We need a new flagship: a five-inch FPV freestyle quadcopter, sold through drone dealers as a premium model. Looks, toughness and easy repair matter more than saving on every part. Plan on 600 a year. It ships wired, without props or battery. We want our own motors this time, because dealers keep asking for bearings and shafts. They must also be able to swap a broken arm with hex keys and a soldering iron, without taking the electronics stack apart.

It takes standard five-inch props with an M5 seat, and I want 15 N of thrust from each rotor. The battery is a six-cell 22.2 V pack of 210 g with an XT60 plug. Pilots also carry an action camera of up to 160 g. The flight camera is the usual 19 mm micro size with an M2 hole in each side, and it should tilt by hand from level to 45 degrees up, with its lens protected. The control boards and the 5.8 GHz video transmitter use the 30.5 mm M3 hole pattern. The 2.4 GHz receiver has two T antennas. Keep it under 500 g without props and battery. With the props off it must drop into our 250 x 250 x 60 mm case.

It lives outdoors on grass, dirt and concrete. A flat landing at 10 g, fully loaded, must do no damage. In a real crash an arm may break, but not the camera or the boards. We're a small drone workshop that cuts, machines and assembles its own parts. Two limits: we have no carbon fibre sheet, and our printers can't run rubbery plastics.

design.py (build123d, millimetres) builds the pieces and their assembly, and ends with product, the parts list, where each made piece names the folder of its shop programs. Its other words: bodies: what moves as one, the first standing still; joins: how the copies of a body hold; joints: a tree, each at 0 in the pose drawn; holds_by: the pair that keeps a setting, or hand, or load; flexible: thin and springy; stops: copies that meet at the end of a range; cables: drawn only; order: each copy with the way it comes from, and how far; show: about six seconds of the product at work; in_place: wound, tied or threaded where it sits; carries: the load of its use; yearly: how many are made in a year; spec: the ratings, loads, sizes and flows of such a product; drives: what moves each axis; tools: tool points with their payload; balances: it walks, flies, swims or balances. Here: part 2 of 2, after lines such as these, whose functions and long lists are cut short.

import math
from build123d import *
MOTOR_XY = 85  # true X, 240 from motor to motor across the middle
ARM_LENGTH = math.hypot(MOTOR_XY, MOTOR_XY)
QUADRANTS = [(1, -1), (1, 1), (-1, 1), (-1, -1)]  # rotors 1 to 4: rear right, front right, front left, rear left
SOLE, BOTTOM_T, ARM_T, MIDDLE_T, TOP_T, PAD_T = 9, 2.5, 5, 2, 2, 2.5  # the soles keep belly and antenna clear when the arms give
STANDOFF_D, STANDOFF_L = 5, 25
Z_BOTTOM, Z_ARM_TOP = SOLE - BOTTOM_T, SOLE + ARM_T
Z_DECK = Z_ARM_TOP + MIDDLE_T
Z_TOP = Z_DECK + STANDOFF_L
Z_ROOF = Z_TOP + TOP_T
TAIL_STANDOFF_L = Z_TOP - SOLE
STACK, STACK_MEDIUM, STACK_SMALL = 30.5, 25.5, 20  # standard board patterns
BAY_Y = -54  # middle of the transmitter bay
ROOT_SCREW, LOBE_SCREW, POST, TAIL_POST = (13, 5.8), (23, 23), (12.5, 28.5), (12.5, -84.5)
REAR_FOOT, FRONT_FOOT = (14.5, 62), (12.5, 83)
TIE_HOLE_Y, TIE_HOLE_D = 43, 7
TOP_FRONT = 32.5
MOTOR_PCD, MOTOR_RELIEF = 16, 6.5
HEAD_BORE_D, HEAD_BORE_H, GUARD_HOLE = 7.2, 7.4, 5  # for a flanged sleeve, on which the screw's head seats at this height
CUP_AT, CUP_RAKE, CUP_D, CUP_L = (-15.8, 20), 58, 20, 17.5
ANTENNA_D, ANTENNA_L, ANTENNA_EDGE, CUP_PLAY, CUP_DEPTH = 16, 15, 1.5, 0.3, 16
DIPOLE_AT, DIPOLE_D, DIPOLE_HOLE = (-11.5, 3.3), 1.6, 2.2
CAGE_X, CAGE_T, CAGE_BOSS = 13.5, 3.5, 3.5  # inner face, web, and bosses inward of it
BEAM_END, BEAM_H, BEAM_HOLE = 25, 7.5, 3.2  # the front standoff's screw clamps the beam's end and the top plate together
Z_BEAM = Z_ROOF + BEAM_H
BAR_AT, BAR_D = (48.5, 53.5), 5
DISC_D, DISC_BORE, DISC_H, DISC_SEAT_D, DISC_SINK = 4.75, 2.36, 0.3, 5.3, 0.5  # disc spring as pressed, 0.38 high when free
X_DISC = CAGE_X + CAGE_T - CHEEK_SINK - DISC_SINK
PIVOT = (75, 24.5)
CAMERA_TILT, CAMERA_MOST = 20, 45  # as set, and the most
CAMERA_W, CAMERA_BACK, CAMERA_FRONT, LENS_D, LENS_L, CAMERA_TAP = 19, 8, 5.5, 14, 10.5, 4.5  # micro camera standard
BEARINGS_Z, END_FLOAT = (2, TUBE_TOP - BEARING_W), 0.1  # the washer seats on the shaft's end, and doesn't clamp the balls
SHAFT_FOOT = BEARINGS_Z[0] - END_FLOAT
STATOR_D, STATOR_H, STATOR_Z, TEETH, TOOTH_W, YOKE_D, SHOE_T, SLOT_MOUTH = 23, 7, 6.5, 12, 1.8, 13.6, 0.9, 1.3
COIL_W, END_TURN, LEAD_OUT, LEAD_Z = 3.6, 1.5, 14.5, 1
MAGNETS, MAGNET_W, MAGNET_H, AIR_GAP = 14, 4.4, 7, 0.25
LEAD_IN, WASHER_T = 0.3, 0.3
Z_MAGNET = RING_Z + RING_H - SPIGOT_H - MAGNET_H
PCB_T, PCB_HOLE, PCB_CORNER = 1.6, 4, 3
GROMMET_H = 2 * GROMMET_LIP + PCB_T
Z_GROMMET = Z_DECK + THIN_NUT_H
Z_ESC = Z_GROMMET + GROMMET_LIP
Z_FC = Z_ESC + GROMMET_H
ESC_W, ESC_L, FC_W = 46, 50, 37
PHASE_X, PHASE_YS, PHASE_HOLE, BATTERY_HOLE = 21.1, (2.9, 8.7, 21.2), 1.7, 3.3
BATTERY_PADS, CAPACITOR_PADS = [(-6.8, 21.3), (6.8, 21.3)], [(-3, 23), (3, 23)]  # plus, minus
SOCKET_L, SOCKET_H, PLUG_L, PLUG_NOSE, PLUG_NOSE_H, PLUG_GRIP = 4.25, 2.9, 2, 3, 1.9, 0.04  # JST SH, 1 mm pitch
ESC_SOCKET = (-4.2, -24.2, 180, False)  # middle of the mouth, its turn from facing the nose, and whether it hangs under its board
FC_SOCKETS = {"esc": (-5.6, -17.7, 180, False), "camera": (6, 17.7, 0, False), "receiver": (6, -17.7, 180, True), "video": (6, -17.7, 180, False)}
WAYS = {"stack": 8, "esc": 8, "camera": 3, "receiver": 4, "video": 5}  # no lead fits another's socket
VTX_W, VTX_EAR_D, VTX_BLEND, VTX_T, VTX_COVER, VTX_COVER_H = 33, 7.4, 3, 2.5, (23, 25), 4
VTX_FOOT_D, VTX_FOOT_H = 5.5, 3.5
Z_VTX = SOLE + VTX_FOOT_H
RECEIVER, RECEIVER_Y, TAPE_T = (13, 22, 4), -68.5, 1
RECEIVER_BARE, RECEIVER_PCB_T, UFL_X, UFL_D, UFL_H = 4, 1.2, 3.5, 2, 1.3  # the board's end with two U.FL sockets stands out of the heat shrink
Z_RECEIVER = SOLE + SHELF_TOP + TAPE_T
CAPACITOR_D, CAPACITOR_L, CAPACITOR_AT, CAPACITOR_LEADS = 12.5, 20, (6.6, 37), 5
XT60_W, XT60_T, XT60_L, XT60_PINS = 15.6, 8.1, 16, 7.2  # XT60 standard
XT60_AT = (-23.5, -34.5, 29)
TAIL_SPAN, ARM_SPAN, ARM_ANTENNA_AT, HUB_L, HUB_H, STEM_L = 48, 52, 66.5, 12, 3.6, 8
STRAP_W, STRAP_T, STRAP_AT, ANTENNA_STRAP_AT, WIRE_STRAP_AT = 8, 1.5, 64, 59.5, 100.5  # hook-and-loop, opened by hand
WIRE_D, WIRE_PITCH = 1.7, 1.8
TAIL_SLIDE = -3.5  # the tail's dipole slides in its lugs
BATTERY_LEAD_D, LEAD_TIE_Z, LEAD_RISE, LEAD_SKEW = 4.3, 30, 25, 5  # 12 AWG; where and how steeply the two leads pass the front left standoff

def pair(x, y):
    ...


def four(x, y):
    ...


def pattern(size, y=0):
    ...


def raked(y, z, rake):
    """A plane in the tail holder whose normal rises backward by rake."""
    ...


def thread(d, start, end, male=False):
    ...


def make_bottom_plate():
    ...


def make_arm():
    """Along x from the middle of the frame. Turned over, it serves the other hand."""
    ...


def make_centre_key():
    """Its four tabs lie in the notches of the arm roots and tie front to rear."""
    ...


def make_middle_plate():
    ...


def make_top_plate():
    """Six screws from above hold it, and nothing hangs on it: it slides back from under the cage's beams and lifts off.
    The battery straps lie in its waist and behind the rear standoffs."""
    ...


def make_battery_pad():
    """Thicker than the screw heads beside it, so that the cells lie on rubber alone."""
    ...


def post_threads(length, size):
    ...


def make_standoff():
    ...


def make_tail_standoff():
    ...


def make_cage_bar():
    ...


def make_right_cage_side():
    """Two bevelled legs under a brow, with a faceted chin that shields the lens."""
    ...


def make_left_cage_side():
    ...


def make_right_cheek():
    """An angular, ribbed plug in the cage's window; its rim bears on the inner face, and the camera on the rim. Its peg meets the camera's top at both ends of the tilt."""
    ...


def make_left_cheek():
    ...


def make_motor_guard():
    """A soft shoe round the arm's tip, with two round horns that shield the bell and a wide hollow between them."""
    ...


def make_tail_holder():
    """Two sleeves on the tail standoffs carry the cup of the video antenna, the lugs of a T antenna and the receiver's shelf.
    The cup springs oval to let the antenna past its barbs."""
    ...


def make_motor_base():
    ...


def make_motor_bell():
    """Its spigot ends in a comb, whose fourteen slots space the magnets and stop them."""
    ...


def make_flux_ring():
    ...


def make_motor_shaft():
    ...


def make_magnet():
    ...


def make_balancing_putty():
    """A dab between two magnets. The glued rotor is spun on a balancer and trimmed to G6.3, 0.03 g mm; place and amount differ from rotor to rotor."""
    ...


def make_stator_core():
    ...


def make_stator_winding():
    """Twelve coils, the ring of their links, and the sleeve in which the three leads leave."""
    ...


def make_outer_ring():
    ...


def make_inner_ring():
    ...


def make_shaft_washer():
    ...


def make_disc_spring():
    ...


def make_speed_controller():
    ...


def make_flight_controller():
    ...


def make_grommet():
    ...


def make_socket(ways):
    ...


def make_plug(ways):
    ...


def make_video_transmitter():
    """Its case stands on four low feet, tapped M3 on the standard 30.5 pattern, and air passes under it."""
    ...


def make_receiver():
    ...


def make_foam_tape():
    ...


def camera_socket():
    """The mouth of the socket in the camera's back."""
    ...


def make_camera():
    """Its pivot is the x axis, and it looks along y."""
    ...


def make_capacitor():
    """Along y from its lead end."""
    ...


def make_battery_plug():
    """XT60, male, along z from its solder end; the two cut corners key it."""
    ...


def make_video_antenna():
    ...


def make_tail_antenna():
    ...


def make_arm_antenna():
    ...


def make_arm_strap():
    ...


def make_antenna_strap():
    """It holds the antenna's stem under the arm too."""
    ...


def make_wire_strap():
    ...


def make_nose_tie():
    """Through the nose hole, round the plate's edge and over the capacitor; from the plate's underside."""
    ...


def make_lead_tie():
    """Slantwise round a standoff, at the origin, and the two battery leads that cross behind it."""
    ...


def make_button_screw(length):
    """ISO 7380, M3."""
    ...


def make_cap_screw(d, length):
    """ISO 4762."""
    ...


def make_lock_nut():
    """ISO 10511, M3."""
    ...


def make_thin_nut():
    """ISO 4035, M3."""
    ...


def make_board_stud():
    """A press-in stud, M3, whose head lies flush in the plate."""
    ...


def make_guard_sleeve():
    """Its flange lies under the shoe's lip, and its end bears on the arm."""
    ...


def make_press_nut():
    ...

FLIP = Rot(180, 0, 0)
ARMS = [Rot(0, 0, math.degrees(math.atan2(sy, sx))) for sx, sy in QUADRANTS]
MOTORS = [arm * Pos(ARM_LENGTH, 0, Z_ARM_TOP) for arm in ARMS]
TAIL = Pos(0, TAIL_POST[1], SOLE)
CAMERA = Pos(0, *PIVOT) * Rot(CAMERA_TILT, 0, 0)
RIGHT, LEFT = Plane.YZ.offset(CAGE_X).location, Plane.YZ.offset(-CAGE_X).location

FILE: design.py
VIDEO_ANTENNA = TAIL * raked(*CUP_AT, CUP_RAKE).offset(CUP_L - CUP_DEPTH).location
TAIL_ANTENNA = TAIL * Pos(TAIL_SLIDE, *DIPOLE_AT)
ARM_ANTENNA = ARMS[3] * Pos(ARM_ANTENNA_AT, 0, SOLE - HUB_H / 2) * Rot(0, 0, 90)
XT60 = Pos(*XT60_AT) * Rot(90, 0, 0)
LEAD_TIE = Pos(-POST[0], POST[1], LEAD_TIE_Z) * Rot(0, 0, -LEAD_SKEW)


def on_board(z, x, y, turn, under):
    return Pos(x, y, z if under else z + PCB_T) * Rot(0, 0, turn) * Rot(0, 180 if under else 0, 0)


SOCKETS = {"stack": on_board(Z_ESC, *ESC_SOCKET), **{name: on_board(Z_FC, *at) for name, at in FC_SOCKETS.items()}}
CAMERA_PLUG = CAMERA * camera_socket()


def across_arm(k, at):
    """A strap's place on arm k."""
    return ARMS[k] * Plane((at, 0, SOLE), x_dir=(0, 1, 0), z_dir=(1, 0, 0)).location


def sideways(x, y, z):
    """A screw's place with its head outward."""
    return Pos(x, y, z) * Rot(0, math.copysign(90, x), 0)


if __name__ == "__main__":
    arm, guard, standoff, tail_standoff = make_arm(), make_motor_guard(), make_standoff(), make_tail_standoff()
    base, core, winding, bell, flux_ring, shaft = make_motor_base(), make_stator_core(), make_stator_winding(), make_motor_bell(), make_flux_ring(), make_motor_shaft()
    magnet, outer_ring, inner_ring, washer, disc_spring = make_magnet(), make_outer_ring(), make_inner_ring(), make_shaft_washer(), make_disc_spring()
    m3x8, m3x12, m3x16 = (make_button_screw(length) for length in (8, 12, 16))
    stud, thin_nut, putty = make_board_stud(), make_thin_nut(), make_balancing_putty()
    motor_screw, shaft_screw, camera_screw, bar_screw = make_cap_screw(3, 10), make_cap_screw(2, 5), make_cap_screw(2, 10), make_cap_screw(2.5, 10)
    press_nut, lock_nut, grommet, guard_sleeve = make_press_nut(), make_lock_nut(), make_grommet(), make_guard_sleeve()
    arm_strap, antenna_strap, wire_strap = make_arm_strap(), make_antenna_strap(), make_wire_strap()
    socket, plug = ({ways: make(ways) for ways in set(WAYS.values())} for make in (make_socket, make_plug))
    assembly = Compound(children=[
        Location((0, 0, Z_BOTTOM)) * make_bottom_plate(),  # Bottom plate-1
        *[place * Pos(0, 0, SOLE + ARM_T / 2) * Rot(0 if sx == sy else 180, 0, 0) * arm for place, (sx, sy) in zip(ARMS, QUADRANTS)],  # Arm
        Location((0, 0, SOLE)) * make_centre_key(),  # Centre key-1
        Location((0, 0, Z_ARM_TOP)) * make_middle_plate(),  # Middle plate-1
        *[Pos(x, y, Z_DECK) * press_nut for x, y in four(*ROOT_SCREW) + four(*LOBE_SCREW)],  # Press nut
        *[Pos(x, y, Z_BOTTOM) * FLIP * m3x12 for x, y in four(*ROOT_SCREW) + four(*LOBE_SCREW)],  # Root screw
        *[Pos(x, y, Z_DECK) * standoff for x, y in four(*POST)],  # Standoff
        *[Pos(x, y, SOLE) * tail_standoff for x, y in pair(*TAIL_POST)],  # Tail standoff
        *[Pos(x, y, Z_BOTTOM) * FLIP * m3x16 for x, y in four(*POST)],  # Long screw
        *[Pos(x, y, Z_BEAM) * m3x16 for x, y in pair(*POST)],  # Long screw
        *[Pos(x, y, Z_BOTTOM) * FLIP * m3x12 for x, y in pattern(STACK, BAY_Y)],  # Bay screw
        *[Pos(x, y, Z_BOTTOM) * FLIP * m3x8 for x, y in pair(*TAIL_POST) + pair(*REAR_FOOT) + pair(*FRONT_FOOT)],  # Short screw
        *[Pos(x, y, Z_ROOF) * m3x8 for x, y in pair(POST[0], -POST[1]) + pair(*TAIL_POST)],  # Short screw
        Location((0, 0, Z_TOP)) * make_top_plate(),  # Top plate-1
        Location((0, 0, Z_ROOF)) * make_battery_pad(),  # Battery pad-1
        *[place * Pos(ARM_LENGTH, 0, 0) * guard for place in ARMS],  # Motor guard
        *[place * Pos(ARM_LENGTH, 0, HEAD_BORE_H) * hole * guard_sleeve for place in ARMS for hole in PolarLocations(MOTOR_PCD / 2, 4, 45)],  # Guard sleeve
        *[place * Pos(ARM_LENGTH, 0, HEAD_BORE_H) * hole * FLIP * motor_screw for place in ARMS for hole in PolarLocations(MOTOR_PCD / 2, 4, 45)],  # Motor screw
        *[place * base for place in MOTORS],  # Motor base
        *[place * core for place in MOTORS],  # Stator core
        *[place * winding for place in MOTORS],  # Stator winding
        *[place * Pos(0, 0, z) * outer_ring for place in MOTORS for z in BEARINGS_Z],  # Bearing outer ring
        *[place * Pos(0, 0, z) * inner_ring for place in MOTORS for z in BEARINGS_Z],  # Bearing inner ring
        *[place * shaft for place in MOTORS],  # Motor shaft
        *[place * bell for place in MOTORS],  # Motor bell
        *[place * flux_ring for place in MOTORS],  # Flux ring
        *[place * Pos(0, 0, Z_MAGNET) * pole * magnet for place in MOTORS for pole in PolarLocations(0, MAGNETS)],  # Magnet
        *[place * Pos(0, 0, Z_MAGNET) * putty for place in MOTORS],  # Balancing putty
        *[place * Pos(0, 0, SHAFT_FOOT) * FLIP * washer for place in MOTORS],  # Shaft washer
        *[place * Pos(0, 0, SHAFT_FOOT - WASHER_T) * FLIP * shaft_screw for place in MOTORS],  # Shaft screw
        *[Pos(x, y, Z_ARM_TOP) * stud for x, y in pattern(STACK)],  # Board stud
        *[Pos(x, y, Z_DECK) * thin_nut for x, y in pattern(STACK)],  # Thin nut
        *[Pos(x, y, z) * grommet for z in (Z_GROMMET, Z_GROMMET + GROMMET_H) for x, y in pattern(STACK)],  # Grommet
        *[Pos(x, y, Z_GROMMET + 2 * GROMMET_H) * lock_nut for x, y in pattern(STACK)],  # Lock nut
        Location((0, 0, Z_ESC)) * make_speed_controller(),  # Speed controller-1
        Location((0, 0, Z_FC)) * make_flight_controller(),  # Flight controller-1
        *[SOCKETS[name] * socket[WAYS[name]] for name in ("stack", "esc")],  # Stack socket
        *[SOCKETS[name] * plug[WAYS[name]] for name in ("stack", "esc")],  # Stack plug
        SOCKETS["receiver"] * socket[WAYS["receiver"]],  # Radio socket-1
        SOCKETS["receiver"] * plug[WAYS["receiver"]],  # Radio plug-1
        SOCKETS["video"] * socket[WAYS["video"]],  # Video socket-1
        SOCKETS["video"] * plug[WAYS["video"]],  # Video plug-1
        SOCKETS["camera"] * socket[WAYS["camera"]],  # Camera socket-1
        *[place * plug[WAYS["camera"]] for place in (SOCKETS["camera"], CAMERA_PLUG)],  # Camera plug
        Location((0, BAY_Y, Z_VTX)) * make_video_transmitter(),  # Video transmitter-1
        Location((0, RECEIVER_Y, Z_RECEIVER)) * make_foam_tape(),  # Foam tape-1
        Location((0, RECEIVER_Y, Z_RECEIVER)) * make_receiver(),  # Receiver-1
        Location((*CAPACITOR_AT, SOLE + CAPACITOR_D / 2)) * make_capacitor(),  # Capacitor-1
        Location((0, TIE_HOLE_Y, Z_BOTTOM), (90, 0, 0)) * make_nose_tie(),  # Nose tie-1
        XT60 * make_battery_plug(),  # Battery plug-1
        LEAD_TIE * Rot(0, (LEAD_RISE - 90) / 2, 0) * make_lead_tie(),  # Lead tie-1
        TAIL * make_tail_holder(),  # Tail holder-1
        VIDEO_ANTENNA * make_video_antenna(),  # Video antenna-1
        TAIL_ANTENNA * make_tail_antenna(),  # Tail antenna-1
        ARM_ANTENNA * make_arm_antenna(),  # Arm antenna-1
        *[across_arm(k, STRAP_AT) * arm_strap for k in range(3)],  # Arm tie
        across_arm(3, ANTENNA_STRAP_AT) * antenna_strap,  # Antenna tie-1
        *[across_arm(k, WIRE_STRAP_AT) * wire_strap for k in range(4)],  # Wire tie
        RIGHT * make_right_cage_side(),  # Right cage side-1
        LEFT * make_left_cage_side(),  # Left cage side-1
        RIGHT * make_right_cheek(),  # Right cheek-1
        LEFT * make_left_cheek(),  # Left cheek-1
        Location((-CAGE_X, *BAR_AT), (0, 90, 0)) * make_cage_bar(),  # Cage bar-1
        *[sideways(side * (CAGE_X + CAGE_T), *BAR_AT) * bar_screw for side in (1, -1)],  # Bar screw
        CAMERA * make_camera(),  # Camera-1
        *[sideways(side * X_DISC, *PIVOT) * disc_spring for side in (1, -1)],  # Disc spring
        *[sideways(side * (X_DISC + DISC_H), *PIVOT) * camera_screw for side in (1, -1)],  # Camera screw
    ])


# ================================================================ product
def copies(name, first, last=None):
    return [f"{name}-{n}" for n in range(first, (last or first) + 1)]


def step(what, way, travel):
    return {"put": what, "from": way, "travel": travel}


def lead(d, finish, points, place=Location(), first="frame"):
    """A cable through points (place, direction)."""
    through = [["frame", tuple((place * Pos(*at)).position), tuple((Rot(*place.orientation) * Pos(*way)).position)] for at, way in points]
    through[0][0] = first
    return {"d": d, "finish": finish, "through": through}


def spot(place, at, way):
    """A point and a direction on a placed piece."""
    return tuple((place * Pos(*at)).position), tuple((Rot(*place.orientation) * Pos(*way)).position)


def from_plug(name, pin, place=None):
    return spot(place or SOCKETS[name], ((WAYS[name] - 1) / 2 - pin, PLUG_L, SOCKET_H / 2), (0, 1, 0))


def from_receiver(side):
    """A coax leaves its U.FL socket sideways."""
    return (side * (UFL_X + UFL_D / 2), RECEIVER_Y + (RECEIVER_BARE - RECEIVER[1]) / 2, Z_RECEIVER + RECEIVER_PCB_T + UFL_H - 0.3), (side, 0, 0)


def battery_lead(n):
    """Plus (0) or minus (1): up from its pad, through the tie on the front left standoff, round the stack and back to the plug."""
    (x, y), above = BATTERY_PADS[n], (n - 0.5) * BATTERY_LEAD_D
    in_tie = spot(LEAD_TIE * Rot(0, LEAD_RISE, 0), (0, -(STANDOFF_D + BATTERY_LEAD_D) / 2, above), TO_LEFT)
    return lead(BATTERY_LEAD_D, COLOURS[n], [((x + 1, y, Z_PADS + 1), (-1, 0.6 - 0.45 * n, 0.9 - 0.2 * n)), in_tie, ((-24.3, 19.5, LEAD_TIE_Z + 4.3 + above), (-1, -1, 0.3)),
                                            ((-28, 10, LEAD_TIE_Z + 5.3 + above), BEHIND), spot(XT60, (0, (n - 0.5) * XT60_PINS, 0), ABOVE)])


def phase_wire(k, n):
    """Wire n of motor k: along the arm, up over the lobe, close along the board's edge and on to its pad."""
    sx, sy = QUADRANTS[k]
    across, low, high = (n - 1) * WIRE_PITCH, Z_ARM_TOP + WIRE_PITCH / 2, Z_ESC + PCB_T + WIRE_D / 2
    on_arm = [spot(ARMS[1], (at, across, z), (-1, 0, 0)) for at, z in ((ARM_LENGTH - LEAD_OUT, Z_ARM_TOP + LEAD_Z), (WIRE_STRAP_AT - 4, low), (STRAP_AT + 4, low), (STRAP_AT - 8, low))]
    beside = [((ESC_W / 2 + 0.3 + (1 - n) * WIRE_PITCH, 19, high), (-0.25, -1, 0.1))] if n < 2 else []
    to_pad = [*beside, ((PHASE_X + 0.3, PHASE_YS[n] + 0.4, high), (-0.7, -1, -0.1))]
    return lead(WIRE_D, "black rubber", [((sx * x, sy * y, z), (sx * u, sy * v, w)) for (x, y, z), (u, v, w) in on_arm + to_pad])


ABOVE, BELOW, NOSE, BEHIND, TO_RIGHT, TO_LEFT = (0, 0, 1), (0, 0, -1), (0, 1, 0), (0, -1, 0), (1, 0, 0), (-1, 0, 0)
Z_PADS = Z_ESC + PCB_T
COLOURS = ["red rubber", "black rubber", "yellow rubber", "white rubber"]
STATOR = "wound stator 2307, 12 slots, 1750 rpm/V, 25.2 V 37 A, with three 20 AWG leads"
CARBON = {"material": "phenolic laminate", "finish": "#29292b plastic"}
WHITE_PRINT = {"material": "PA12", "finish": "white plastic"}
BLACK_7075 = {"material": "aluminium 7075-T6", "finish": "black anodised"}
BLACK_6061 = {"material": "aluminium 6061-T6", "finish": "black anodised"}
NYLON_TIE = {"bought": "cable tie 2.5 x 100", "material": "PA6", "finish": "black plastic", "flexible": True, "grams": 0.2}
HOOK_STRAP = {"bought": "hook-and-loop cable tie 8 x 75", "material": "fabric", "finish": "black rubber", "flexible": True, "grams": 0.3}


def rotor(k):
    return (copies("Motor shaft", k) + copies("Motor bell", k) + copies("Flux ring", k) + magnets(k) + copies("Balancing putty", k) + copies("Bearing inner ring", 2 * k - 1, 2 * k)
            + copies("Shaft washer", k) + copies("Shaft screw", k))


def magnets(k):
    return copies("Magnet", (k - 1) * MAGNETS + 1, k * MAGNETS)


def motor_joins(k):
    return [*[[sleeve, f"Motor guard-{k}", "press"] for sleeve in copies("Guard sleeve", 4 * k - 3, 4 * k)],  # pushed into the soft holes
            [f"Stator core-{k}", f"Motor base-{k}", "glue"], [f"Motor shaft-{k}", f"Motor bell-{k}", "press"], [f"Flux ring-{k}", f"Motor bell-{k}", "glue"],
            *[[held, f"Flux ring-{k}", "glue"] for held in magnets(k) + copies("Balancing putty", k)],
            *[[f"Bearing outer ring-{n}", f"Motor base-{k}", "press"] for n in (2 * k - 1, 2 * k)],  # a light press with retaining compound
            *[[f"Bearing inner ring-{n}", f"Motor shaft-{k}", "press"] for n in (2 * k - 1, 2 * k)]]  # a close push fit, from which the rotor is drawn by hand


def motor_steps(k):
    return [{"group": f"rotor {k}", "steps": [{"put": [f"Motor bell-{k}"]}, step([f"Motor shaft-{k}"], BELOW, 22), step([f"Flux ring-{k}"], BELOW, 15), step(magnets(k), BELOW, 15),
                                              step([f"Balancing putty-{k}"], BELOW, 8)]},  # on the balancer
            {"group": f"motor {k}", "steps": [
                {"put": [f"Motor base-{k}"]},
                step([f"Bearing outer ring-{2 * k}", f"Bearing inner ring-{2 * k}"], ABOVE, 10),
                step([f"Stator core-{k}", f"Stator winding-{k}"], ABOVE, 16), step([f"@rotor {k}"], ABOVE, 16),  # a sleeve through the empty lower seat backs the upper bearing and centres the shaft
                step([f"Bearing outer ring-{2 * k - 1}", f"Bearing inner ring-{2 * k - 1}"], BELOW, 10),  # by a punch on both rings, with the shaft's tip on the anvil
                step([f"Shaft washer-{k}"], BELOW, 6), step([f"Shaft screw-{k}"], BELOW, 10)]},
            step([f"Motor guard-{k}"], BELOW, 20), step(copies("Guard sleeve", 4 * k - 3, 4 * k), BELOW, 12),
            step([f"@motor {k}"], ABOVE, 15), step(copies("Motor screw", 4 * k - 3, 4 * k), BELOW, 20)]


def board_steps(name, first, *sockets):
    return [{"group": name.lower(), "steps": [{"put": [f"{name}-1"]}, *sockets, step(copies("Grommet", first, first + 3), ABOVE, 8)]},
            step([f"@{name.lower()}"], ABOVE, 30)]


# Rails.  Battery: six LiPo cells, 22.2 V (25.2 full), by the XT60 plug and two 12 AWG leads to the speed controller; the capacitor and a suppressor diode lie across it.
#   The board carries 80 A lasting and 148 A for seconds, and cuts back at 160 A. A pack of 1.3 Ah gives 80 A for a minute, which plug and leads bear.
#   5 V, 2 A: step-down converter on the flight controller, for receiver and camera.  3.3 V, 0.6 A: regulator behind it, for processor and sensors.
#   9 V, 0.9 A: step-down converter on the flight controller, for the video transmitter.
#   3.3 V, 2 A: step-down converter on the speed controller, for its four controllers; each makes its own 12 V for the gates.
# Motors 1 to 4: each a three-phase bridge of 40 V transistors with its own controller on the speed controller, by three 20 AWG wires along its arm;
#   position from the back EMF's zero crossings, by three comparators against a star point; no brake, no encoder.
# Flight controller: eight-way lead from the speed controller (battery, ground, four throttles, current, telemetry); gyro and barometer are on the board.
# Camera, three ways, pin to like pin with half a twist: 5 V, ground, video.  Transmitter, five ways: 9 V, ground, video, its ground, control; and coax to the cup.
# Receiver, four ways: 5 V, ground, two serial lines; and coax to each T antenna.
# Stop: the radio's arming switch or loss of the link cuts all four bridges; pulling the XT60 isolates. There is no fuse, as on all such craft; two shunts report the current.
cables = [
    *[phase_wire(k, n) for k in range(4) for n in range(3)],
    *[battery_lead(n) for n in range(2)],
    *[lead(1.4, COLOURS[n], [((CAPACITOR_AT[0] + (n - 0.5) * CAPACITOR_LEADS, CAPACITOR_AT[1] - 1.5, SOLE + CAPACITOR_D / 2 + 0.4), (0, -0.3, 1)),
                             ((x + 3, 29.5, Z_PADS - 0.3), (-0.6, -1, 0.5)), ((x, y, Z_PADS + 0.7), (-0.2, -1, -0.1))]) for n, (x, y) in enumerate(CAPACITOR_PADS)],
    *[lead(0.8, COLOURS[min(n, 3)], [from_plug("stack", n), ((ESC_SOCKET[0] + n - 3.7, -30, Z_FC - 0.75), ABOVE), (from_plug("esc", n)[0], NOSE)]) for n in range(8)],
    *[lead(0.8, COLOURS[n], [from_plug("camera", n, CAMERA_PLUG), ((n - 7, 60, 17), (0, -0.4, 1)), ((n - 5, 54, 31), (0.2, -0.6, 1)), ((2, 42, 37.5 - 1.5 * n), (0.4, -1, -0.1)),
                             (from_plug("camera", n)[0], BEHIND)], first="camera") for n in range(3)],
    *[lead(0.8, COLOURS[n], [from_plug("receiver", n), ((0.5 - n, -39, 25), (-0.3, -1, 0)), ((1 - n, -48, 29), (0.2, -1, 0.8)),
                             ((1.5 - n, RECEIVER_Y + RECEIVER[1] / 2, Z_RECEIVER + RECEIVER[2] / 2), BEHIND)]) for n in range(4)],
    *[lead(0.8, COLOURS[colour], [from_plug("video", n), ((4.5 + n, -38, 27), (0, -0.5, -1)), ((4 + n, BAY_Y + 14.5, Z_VTX + VTX_T), BELOW)]) for n, colour in enumerate((0, 1, 2, 1, 3))],
    lead(1.8, "black rubber", [((0, BAY_Y - VTX_W / 2, Z_VTX + VTX_T + 1.8), BEHIND), ((0, -84, 21), (0, -1, 0.45)), spot(VIDEO_ANTENNA, (0, 0, 0), ABOVE)]),
    lead(1.1, "black rubber", [from_receiver(1), ((10, -77, 28.5), BELOW), ((4, -77, 13.5), (-1, -0.3, -0.5)), spot(TAIL_ANTENNA, (0, STEM_L, 0), BEHIND)]),
    lead(1.1, "black rubber", [from_receiver(-1), ((-11, -70, 32), (-0.2, 1, -0.2)), ((-15.5, -52, 25), (-0.3, 0.8, -0.8)), ((-20, -44.5, 15), (-0.6, 0.4, -1)), ((-28, -39.5, 7.8), (-1, 0.1, -0.15)),
                               spot(ARM_ANTENNA, (0, STEM_L, 0), BEHIND)]),
]

product = {
    "name": "Five-inch FPV quadcopter",
    "yearly": 600,
    "pieces": {
        "Bottom plate": {"folder": "bottom_plate", **CARBON},
        "Arm": {"folder": "arm", **CARBON},
        "Centre key": {"folder": "centre_key", **CARBON},
        "Middle plate": {"folder": "middle_plate", **CARBON},
        "Top plate": {"folder": "top_plate", **CARBON},
        "Battery pad": {"folder": "battery_pad", "material": "rubber EPDM", "finish": "black rubber"},
        "Standoff": {"folder": "standoff", **BLACK_6061, "threads": post_threads(STANDOFF_L, 3)},
        "Tail standoff": {"folder": "tail_standoff", **BLACK_6061, "threads": post_threads(TAIL_STANDOFF_L, 3)},
        "Cage bar": {"folder": "cage_bar", **BLACK_6061, "threads": post_threads(2 * CAGE_X, 2.5)},
        "Right cage side": {"folder": "right_cage_side", **BLACK_7075},
        "Left cage side": {"folder": "left_cage_side", **BLACK_7075},
        "Right cheek": {"folder": "right_cheek", **WHITE_PRINT},
        "Left cheek": {"folder": "left_cheek", **WHITE_PRINT},
        "Motor guard": {"folder": "motor_guard", "material": "TPU", "finish": "white plastic"},  # 95A
        "Tail holder": {"folder": "tail_holder", **WHITE_PRINT},
        "Motor base": {"folder": "motor_base", **BLACK_7075},
        "Motor bell": {"folder": "motor_bell", **BLACK_7075},
        "Flux ring": {"folder": "flux_ring", "material": "mild steel S235", "finish": "blackened steel"},
        "Motor shaft": {"folder": "motor_shaft", "material": "stainless steel 420", "finish": "stainless steel"},
        "Speed controller": {"folder": "speed_controller", "material": "FR4", "finish": "black plastic"},
        "Flight controller": {"folder": "flight_controller", "material": "FR4", "finish": "black plastic"},
        "Stator core": {"bought": STATOR, "material": "electrical steel M270-35A", "finish": "dark grey paint", "grams": 9},
        "Stator winding": {"bought": STATOR, "material": "copper", "finish": "copper", "grams": 6.5},
        "Magnet": {"bought": "arc magnet N52SH, R13.5 x 4.4 x 7 x 1.7", "material": "neodymium", "finish": "nickel", "grams": 0.4},
        "Balancing putty": {"bought": "two-part epoxy balancing putty", "material": "resin", "finish": "blue plastic", "grams": 0.02},
        "Bearing outer ring": {"bought": "BEARING 684"},
        "Bearing inner ring": {"bought": "BEARING 684"},
        "Shaft washer": {"bought": "ISO7089 M2"},
        "Disc spring": {"bought": "disc spring washer 4.75 x 2.36 x 0.25, 60 N", "material": "stainless spring steel 301", "finish": "stainless steel", "grams": 0.03},
        "Shaft screw": {"bought": "ISO4762 M2x5"},
        "Guard sleeve": {"bought": "flanged sleeve 3.2 x 5 x 1.6, flange 7 x 0.6, turned to order", "material": "aluminium 6061-T6", "finish": "black anodised", "grams": 0.08},
        "Motor screw": {"bought": "ISO4762 M3x10", "finish": "stainless steel"},
        "Camera screw": {"bought": "ISO4762 M2x10", "finish": "stainless steel"},
        "Bar screw": {"bought": "ISO4762 M2.5x10", "finish": "blackened steel"},
        "Short screw": {"bought": "ISO7380 M3x8", "finish": "blackened steel"},
        "Root screw": {"bought": "ISO7380 M3x12", "finish": "blackened steel"},
        "Long screw": {"bought": "ISO7380 M3x16", "finish": "blackened steel"},
        "Bay screw": {"bought": "ISO7380 M3x12", "finish": "blackened steel"},
        "Board stud": {"bought": "STUD M3x25"},  # with a knurled shank that broaches into the laminate
        "Thin nut": {"bought": "ISO4035 M3", "finish": "blackened steel"},
        "Press nut": {"bought": "CLINCH M3"},  # with a knurled shank that broaches into the laminate
        "Lock nut": {"bought": "ISO10511 M3", "finish": "blackened steel"},
        "Grommet": {"bought": "damping grommet M3 x 8 for a 4 mm hole", "material": "silicone", "finish": "black rubber", "grams": 0.15},  # drawn as its nut squeezes it
        "Stack socket": {"bought": "JST SM08B-SRSS-TB socket, 8 ways, 1 A", "material": "PA6", "finish": "ivory plastic", "grams": 0.15},
        "Stack plug": {"bought": "JST SHR-08V plug, 8 ways, 1 A", "material": "PA6", "finish": "white plastic", "grams": 0.1},
        "Radio socket": {"bought": "JST SM04B-SRSS-TB socket, 4 ways, 1 A", "material": "PA6", "finish": "ivory plastic", "grams": 0.1},
        "Radio plug": {"bought": "JST SHR-04V plug, 4 ways, 1 A", "material": "PA6", "finish": "white plastic", "grams": 0.05},
        "Video socket": {"bought": "JST SM05B-SRSS-TB socket, 5 ways, 1 A", "material": "PA6", "finish": "ivory plastic", "grams": 0.1},
        "Video plug": {"bought": "JST SHR-05V plug, 5 ways, 1 A", "material": "PA6", "finish": "white plastic", "grams": 0.05},
        "Camera socket": {"bought": "JST SM03B-SRSS-TB socket, 3 ways, 1 A", "material": "PA6", "finish": "ivory plastic", "grams": 0.1},
        "Camera plug": {"bought": "JST SHR-03V plug, 3 ways, 1 A", "material": "PA6", "finish": "white plastic", "grams": 0.05},
        "Video transmitter": {"bought": "video transmitter 5.8 GHz, 30.5 x 30.5, 7 to 26 V 4 W", "material": "aluminium 6061-T6", "finish": "black paint", "grams": 12,
                              "threads": [thread(3, (x, y, -VTX_FOOT_H), (x, y, VTX_T)) for x, y in pattern(STACK)]},
        "Receiver": {"bought": "diversity radio receiver 2.4 GHz, 5 V 0.5 W, in heat shrink, two U.FL sockets", "material": "FR4", "finish": "black plastic", "grams": 2},
        "Foam tape": {"bought": "double-sided foam tape 10 x 20 x 1", "material": "foam", "finish": "dark grey plastic", "grams": 0.1},
        "Camera": {"bought": "micro FPV camera 19 x 19, 5 V 0.6 W, JST SH socket", "material": "ABS", "finish": "black plastic", "grams": 8,
                   "threads": [thread(2, (side * CAMERA_W / 2, 0, 0), (side * (CAMERA_W / 2 - CAMERA_TAP), 0, 0)) for side in (1, -1)]},
        "Capacitor": {"bought": "low-ESR electrolytic capacitor 1000 uF 35 V, 12.5 x 20, legs sleeved", "material": "aluminium", "finish": "black plastic", "grams": 3.8},
        # Without a battery the plug hangs on its leads, 68 long from their tie. For flight it stands upright in the waist under the battery strap, 30 clear of the propellers.
        "Battery plug": {"bought": "XT60 battery plug, male, 60 A lasting, 180 A for seconds", "material": "PA6", "finish": "#f5a623 plastic", "grams": 3.5},
        "Video antenna": {"bought": "circularly polarised antenna 5.8 GHz with MMCX lead", "material": "PC", "finish": "black plastic", "grams": 3},
        "Tail antenna": {"bought": "T antenna 2.4 GHz, 48 mm, with U.FL lead", "material": "TPE", "finish": "black plastic", "flexible": True, "grams": 1},
        "Arm antenna": {"bought": "T antenna 2.4 GHz, 52 mm, capped, with U.FL lead", "material": "TPE", "finish": "black plastic", "grams": 1.2},
        "Arm tie": HOOK_STRAP,
        "Antenna tie": HOOK_STRAP,
        "Nose tie": NYLON_TIE,
        "Lead tie": NYLON_TIE,
        "Wire tie": HOOK_STRAP,
    },
    "bodies": {"frame": ["Bottom plate-1"], **{f"rotor {k}": rotor(k) for k in range(1, 5)}, "camera": ["Camera-1", "Camera plug-2", *copies("Camera screw", 1, 2), *copies("Disc spring", 1, 2)]},
    "joins": [  # shaft, motor, root, standoff and cage screws also have medium thread lock
        *[join for k in range(1, 5) for join in motor_joins(k)],
        *[[insert, "Middle plate-1", "press"] for insert in copies("Press nut", 1, 8) + copies("Board stud", 1, 4)],
        *[["Tail holder-1", post, "press"] for post in copies("Tail standoff", 1, 2)],  # on the crush ribs, and shut in between the plates
        *[[f"{hand} cheek-1", f"{hand} cage side-1", "press"] for hand in ("Right", "Left")],  # on the crush ribs
        ["Video antenna-1", "Tail holder-1", "snap"],
        ["Battery pad-1", "Top plate-1", "glue"], ["Foam tape-1", "Tail holder-1", "glue"], ["Receiver-1", "Foam tape-1", "glue"],
        ["Stack socket-1", "Speed controller-1", "solder"],
        *[[socket, "Flight controller-1", "solder"] for socket in ("Stack socket-2", "Radio socket-1", "Video socket-1", "Camera socket-1")],
        *[[f"{kind} plug-{n}", f"{kind} socket-{n}", "press"] for kind, n in (("Stack", 1), ("Stack", 2), ("Radio", 1), ("Video", 1), ("Camera", 1))],
        ["Camera plug-2", "Camera-1", "press"],
        *[[f"Arm tie-{k}", f"Arm-{k}", "tie"] for k in range(1, 4)],
        *[[f"Wire tie-{k}", f"Arm-{k}", "tie"] for k in range(1, 5)],
        *[["Antenna tie-1", held, "tie"] for held in ("Arm-4", "Arm antenna-1")],
        ["Nose tie-1", "Bottom plate-1", "tie"], ["Nose tie-1", "Capacitor-1", "tie"], ["Lead tie-1", "Standoff-3", "tie"],
    ],
    "joints": [
        *[{"name": f"rotor {k}", "type": "hinge", "on": "frame", "moves": f"rotor {k}", "at": (sx * MOTOR_XY, sy * MOTOR_XY, Z_ARM_TOP + STATOR_Z), "axis": ABOVE}
          for k, (sx, sy) in enumerate(QUADRANTS, 1)],
        {"name": "camera tilt", "type": "hinge", "on": "frame", "moves": "camera", "at": (0, *PIVOT), "axis": TO_RIGHT,
         "range": [-CAMERA_TILT, CAMERA_MOST - CAMERA_TILT], "holds_by": ["Right cheek-1", "Camera-1"]},
    ],
    "stops": [{"joint": "camera tilt", "at": at, "between": ["Camera-1", "Right cheek-1"]} for at in (-CAMERA_TILT, CAMERA_MOST - CAMERA_TILT)],
    # 1750 rpm/V is 5.5 mN m an ampere: 20 A lasting and 37 A for seconds; 30,000 rpm under load.
    "drives": [{"joint": f"rotor {k}", "by": [f"Stator core-{k}", f"Flux ring-{k}"], "rated": 0.11, "peak": 0.2, "speed": 180000, "brake": False} for k in range(1, 5)],

    "tools": [{"on": "Cage bar-1", "at": (0, *BAR_AT), "payload_kg": 0.16}],  # an action camera, whose mount is not part of the product
    "balances": True,
    "cables": cables,
    "order": [
        {"put": ["Bottom plate-1"]},
        step(["Centre key-1"], ABOVE, 10),
        *[step([arm], ABOVE, 10) for arm in copies("Arm", 1, 4)],
        {"group": "deck", "steps": [{"put": ["Middle plate-1"]}, step(copies("Press nut", 1, 8), ABOVE, 5), step(copies("Board stud", 1, 4), BELOW, 28),
                                    step(copies("Thin nut", 1, 4), ABOVE, 26)]},
        step(["@deck"], ABOVE, 10),
        step(copies("Root screw", 1, 8), BELOW, 15),
        step(copies("Standoff", 1, 4) + copies("Tail standoff", 1, 2), ABOVE, 10),
        step(copies("Long screw", 1, 4) + copies("Short screw", 1, 2), BELOW, 20),
        *[one for k in range(1, 5) for one in motor_steps(k)],
        *board_steps("Speed controller", 1, step(["Stack socket-1"], ABOVE, 6)),
        step(["Capacitor-1"], ABOVE, 15),
        {"put": ["Nose tie-1"], "in_place": "tied"},
        step(["Battery plug-1"], TO_LEFT, 15),
        {"put": ["Lead tie-1"], "in_place": "tied"},
        step(["Stack plug-1"], BEHIND, 4),
        *board_steps("Flight controller", 5, step(["Stack socket-2", "Video socket-1", "Camera socket-1"], ABOVE, 6), step(["Radio socket-1"], BELOW, 6)),
        step(copies("Lock nut", 1, 4), ABOVE, 10),
        step(["Video transmitter-1"], ABOVE, 30),
        step(copies("Bay screw", 1, 4), BELOW, 15),
        {"group": "tail", "steps": [{"put": ["Tail holder-1"]}, step(["Video antenna-1"], tuple(raked(*CUP_AT, CUP_RAKE).z_dir), 20), {"put": ["Tail antenna-1"], "in_place": "threaded"}]},
        step(["@tail"], ABOVE, 35),
        step(["Foam tape-1"], ABOVE, 5),
        step(["Receiver-1"], ABOVE, 8),
        step(["Radio plug-1"], BEHIND, 4),
        step(["Stack plug-2", "Video plug-1"], BEHIND, 4),
        step(["Arm antenna-1"], BELOW, 8),
        *[{"put": [tie], "in_place": "tied"} for tie in ["Antenna tie-1"] + copies("Arm tie", 1, 3) + copies("Wire tie", 1, 4)],
        {"group": "cage", "steps": [
            {"put": ["Camera-1"]}, step(["Camera plug-2"], from_plug("camera", 1, CAMERA_PLUG)[1], 4), step(["Right cheek-1"], TO_RIGHT, 8), step(["Left cheek-1"], TO_LEFT, 8),
            step(["Disc spring-1"], TO_RIGHT, 4), step(["Disc spring-2"], TO_LEFT, 4), step(["Camera screw-1"], TO_RIGHT, 12), step(["Camera screw-2"], TO_LEFT, 12),
            step(["Right cage side-1"], TO_RIGHT, 10), step(["Cage bar-1"], TO_LEFT, 10), step(["Left cage side-1"], TO_LEFT, 10),
            step(["Bar screw-1"], TO_RIGHT, 12), step(["Bar screw-2"], TO_LEFT, 12)]},
        step(["@cage"], ABOVE, 20),
        step(copies("Short screw", 3, 6), BELOW, 12),
        step(["Camera plug-1"], NOSE, 4),
        {"group": "lid", "steps": [{"put": ["Top plate-1"]}, step(["Battery pad-1"], ABOVE, 5)]},
        {"put": ["@lid"], "path": [(0, BEAM_END - TOP_FRONT - 0.5, 0), (0, 0, 20)]},
        step(copies("Short screw", 7, 10) + copies("Long screw", 5, 6), ABOVE, 20),
    ],
    "show": [
        {"move": {"camera tilt": -CAMERA_TILT}, "seconds": 0.7},
        {"move": {"camera tilt": CAMERA_MOST - CAMERA_TILT}, "seconds": 1},
        {"move": {f"rotor {k}": (-1) ** k * 360 for k in range(1, 5)}, "seconds": 1.3},
        {"move": {f"rotor {k}": (-1) ** k * 2520 for k in range(1, 5)}, "seconds": 3, "steady": True},
    ],
    "carries": [{"on": ["Battery pad-1"], "newtons": 21}],  # a 210 g battery at 10 g
    "spec": {
        "grams": 495,
        "volts": 22.2,
        "loads": [{"on": f"Motor shaft-{k}", "newtons": 15, "way": ABOVE} for k in (1, 2)],  # full thrust; the left arms mirror these
    },
}
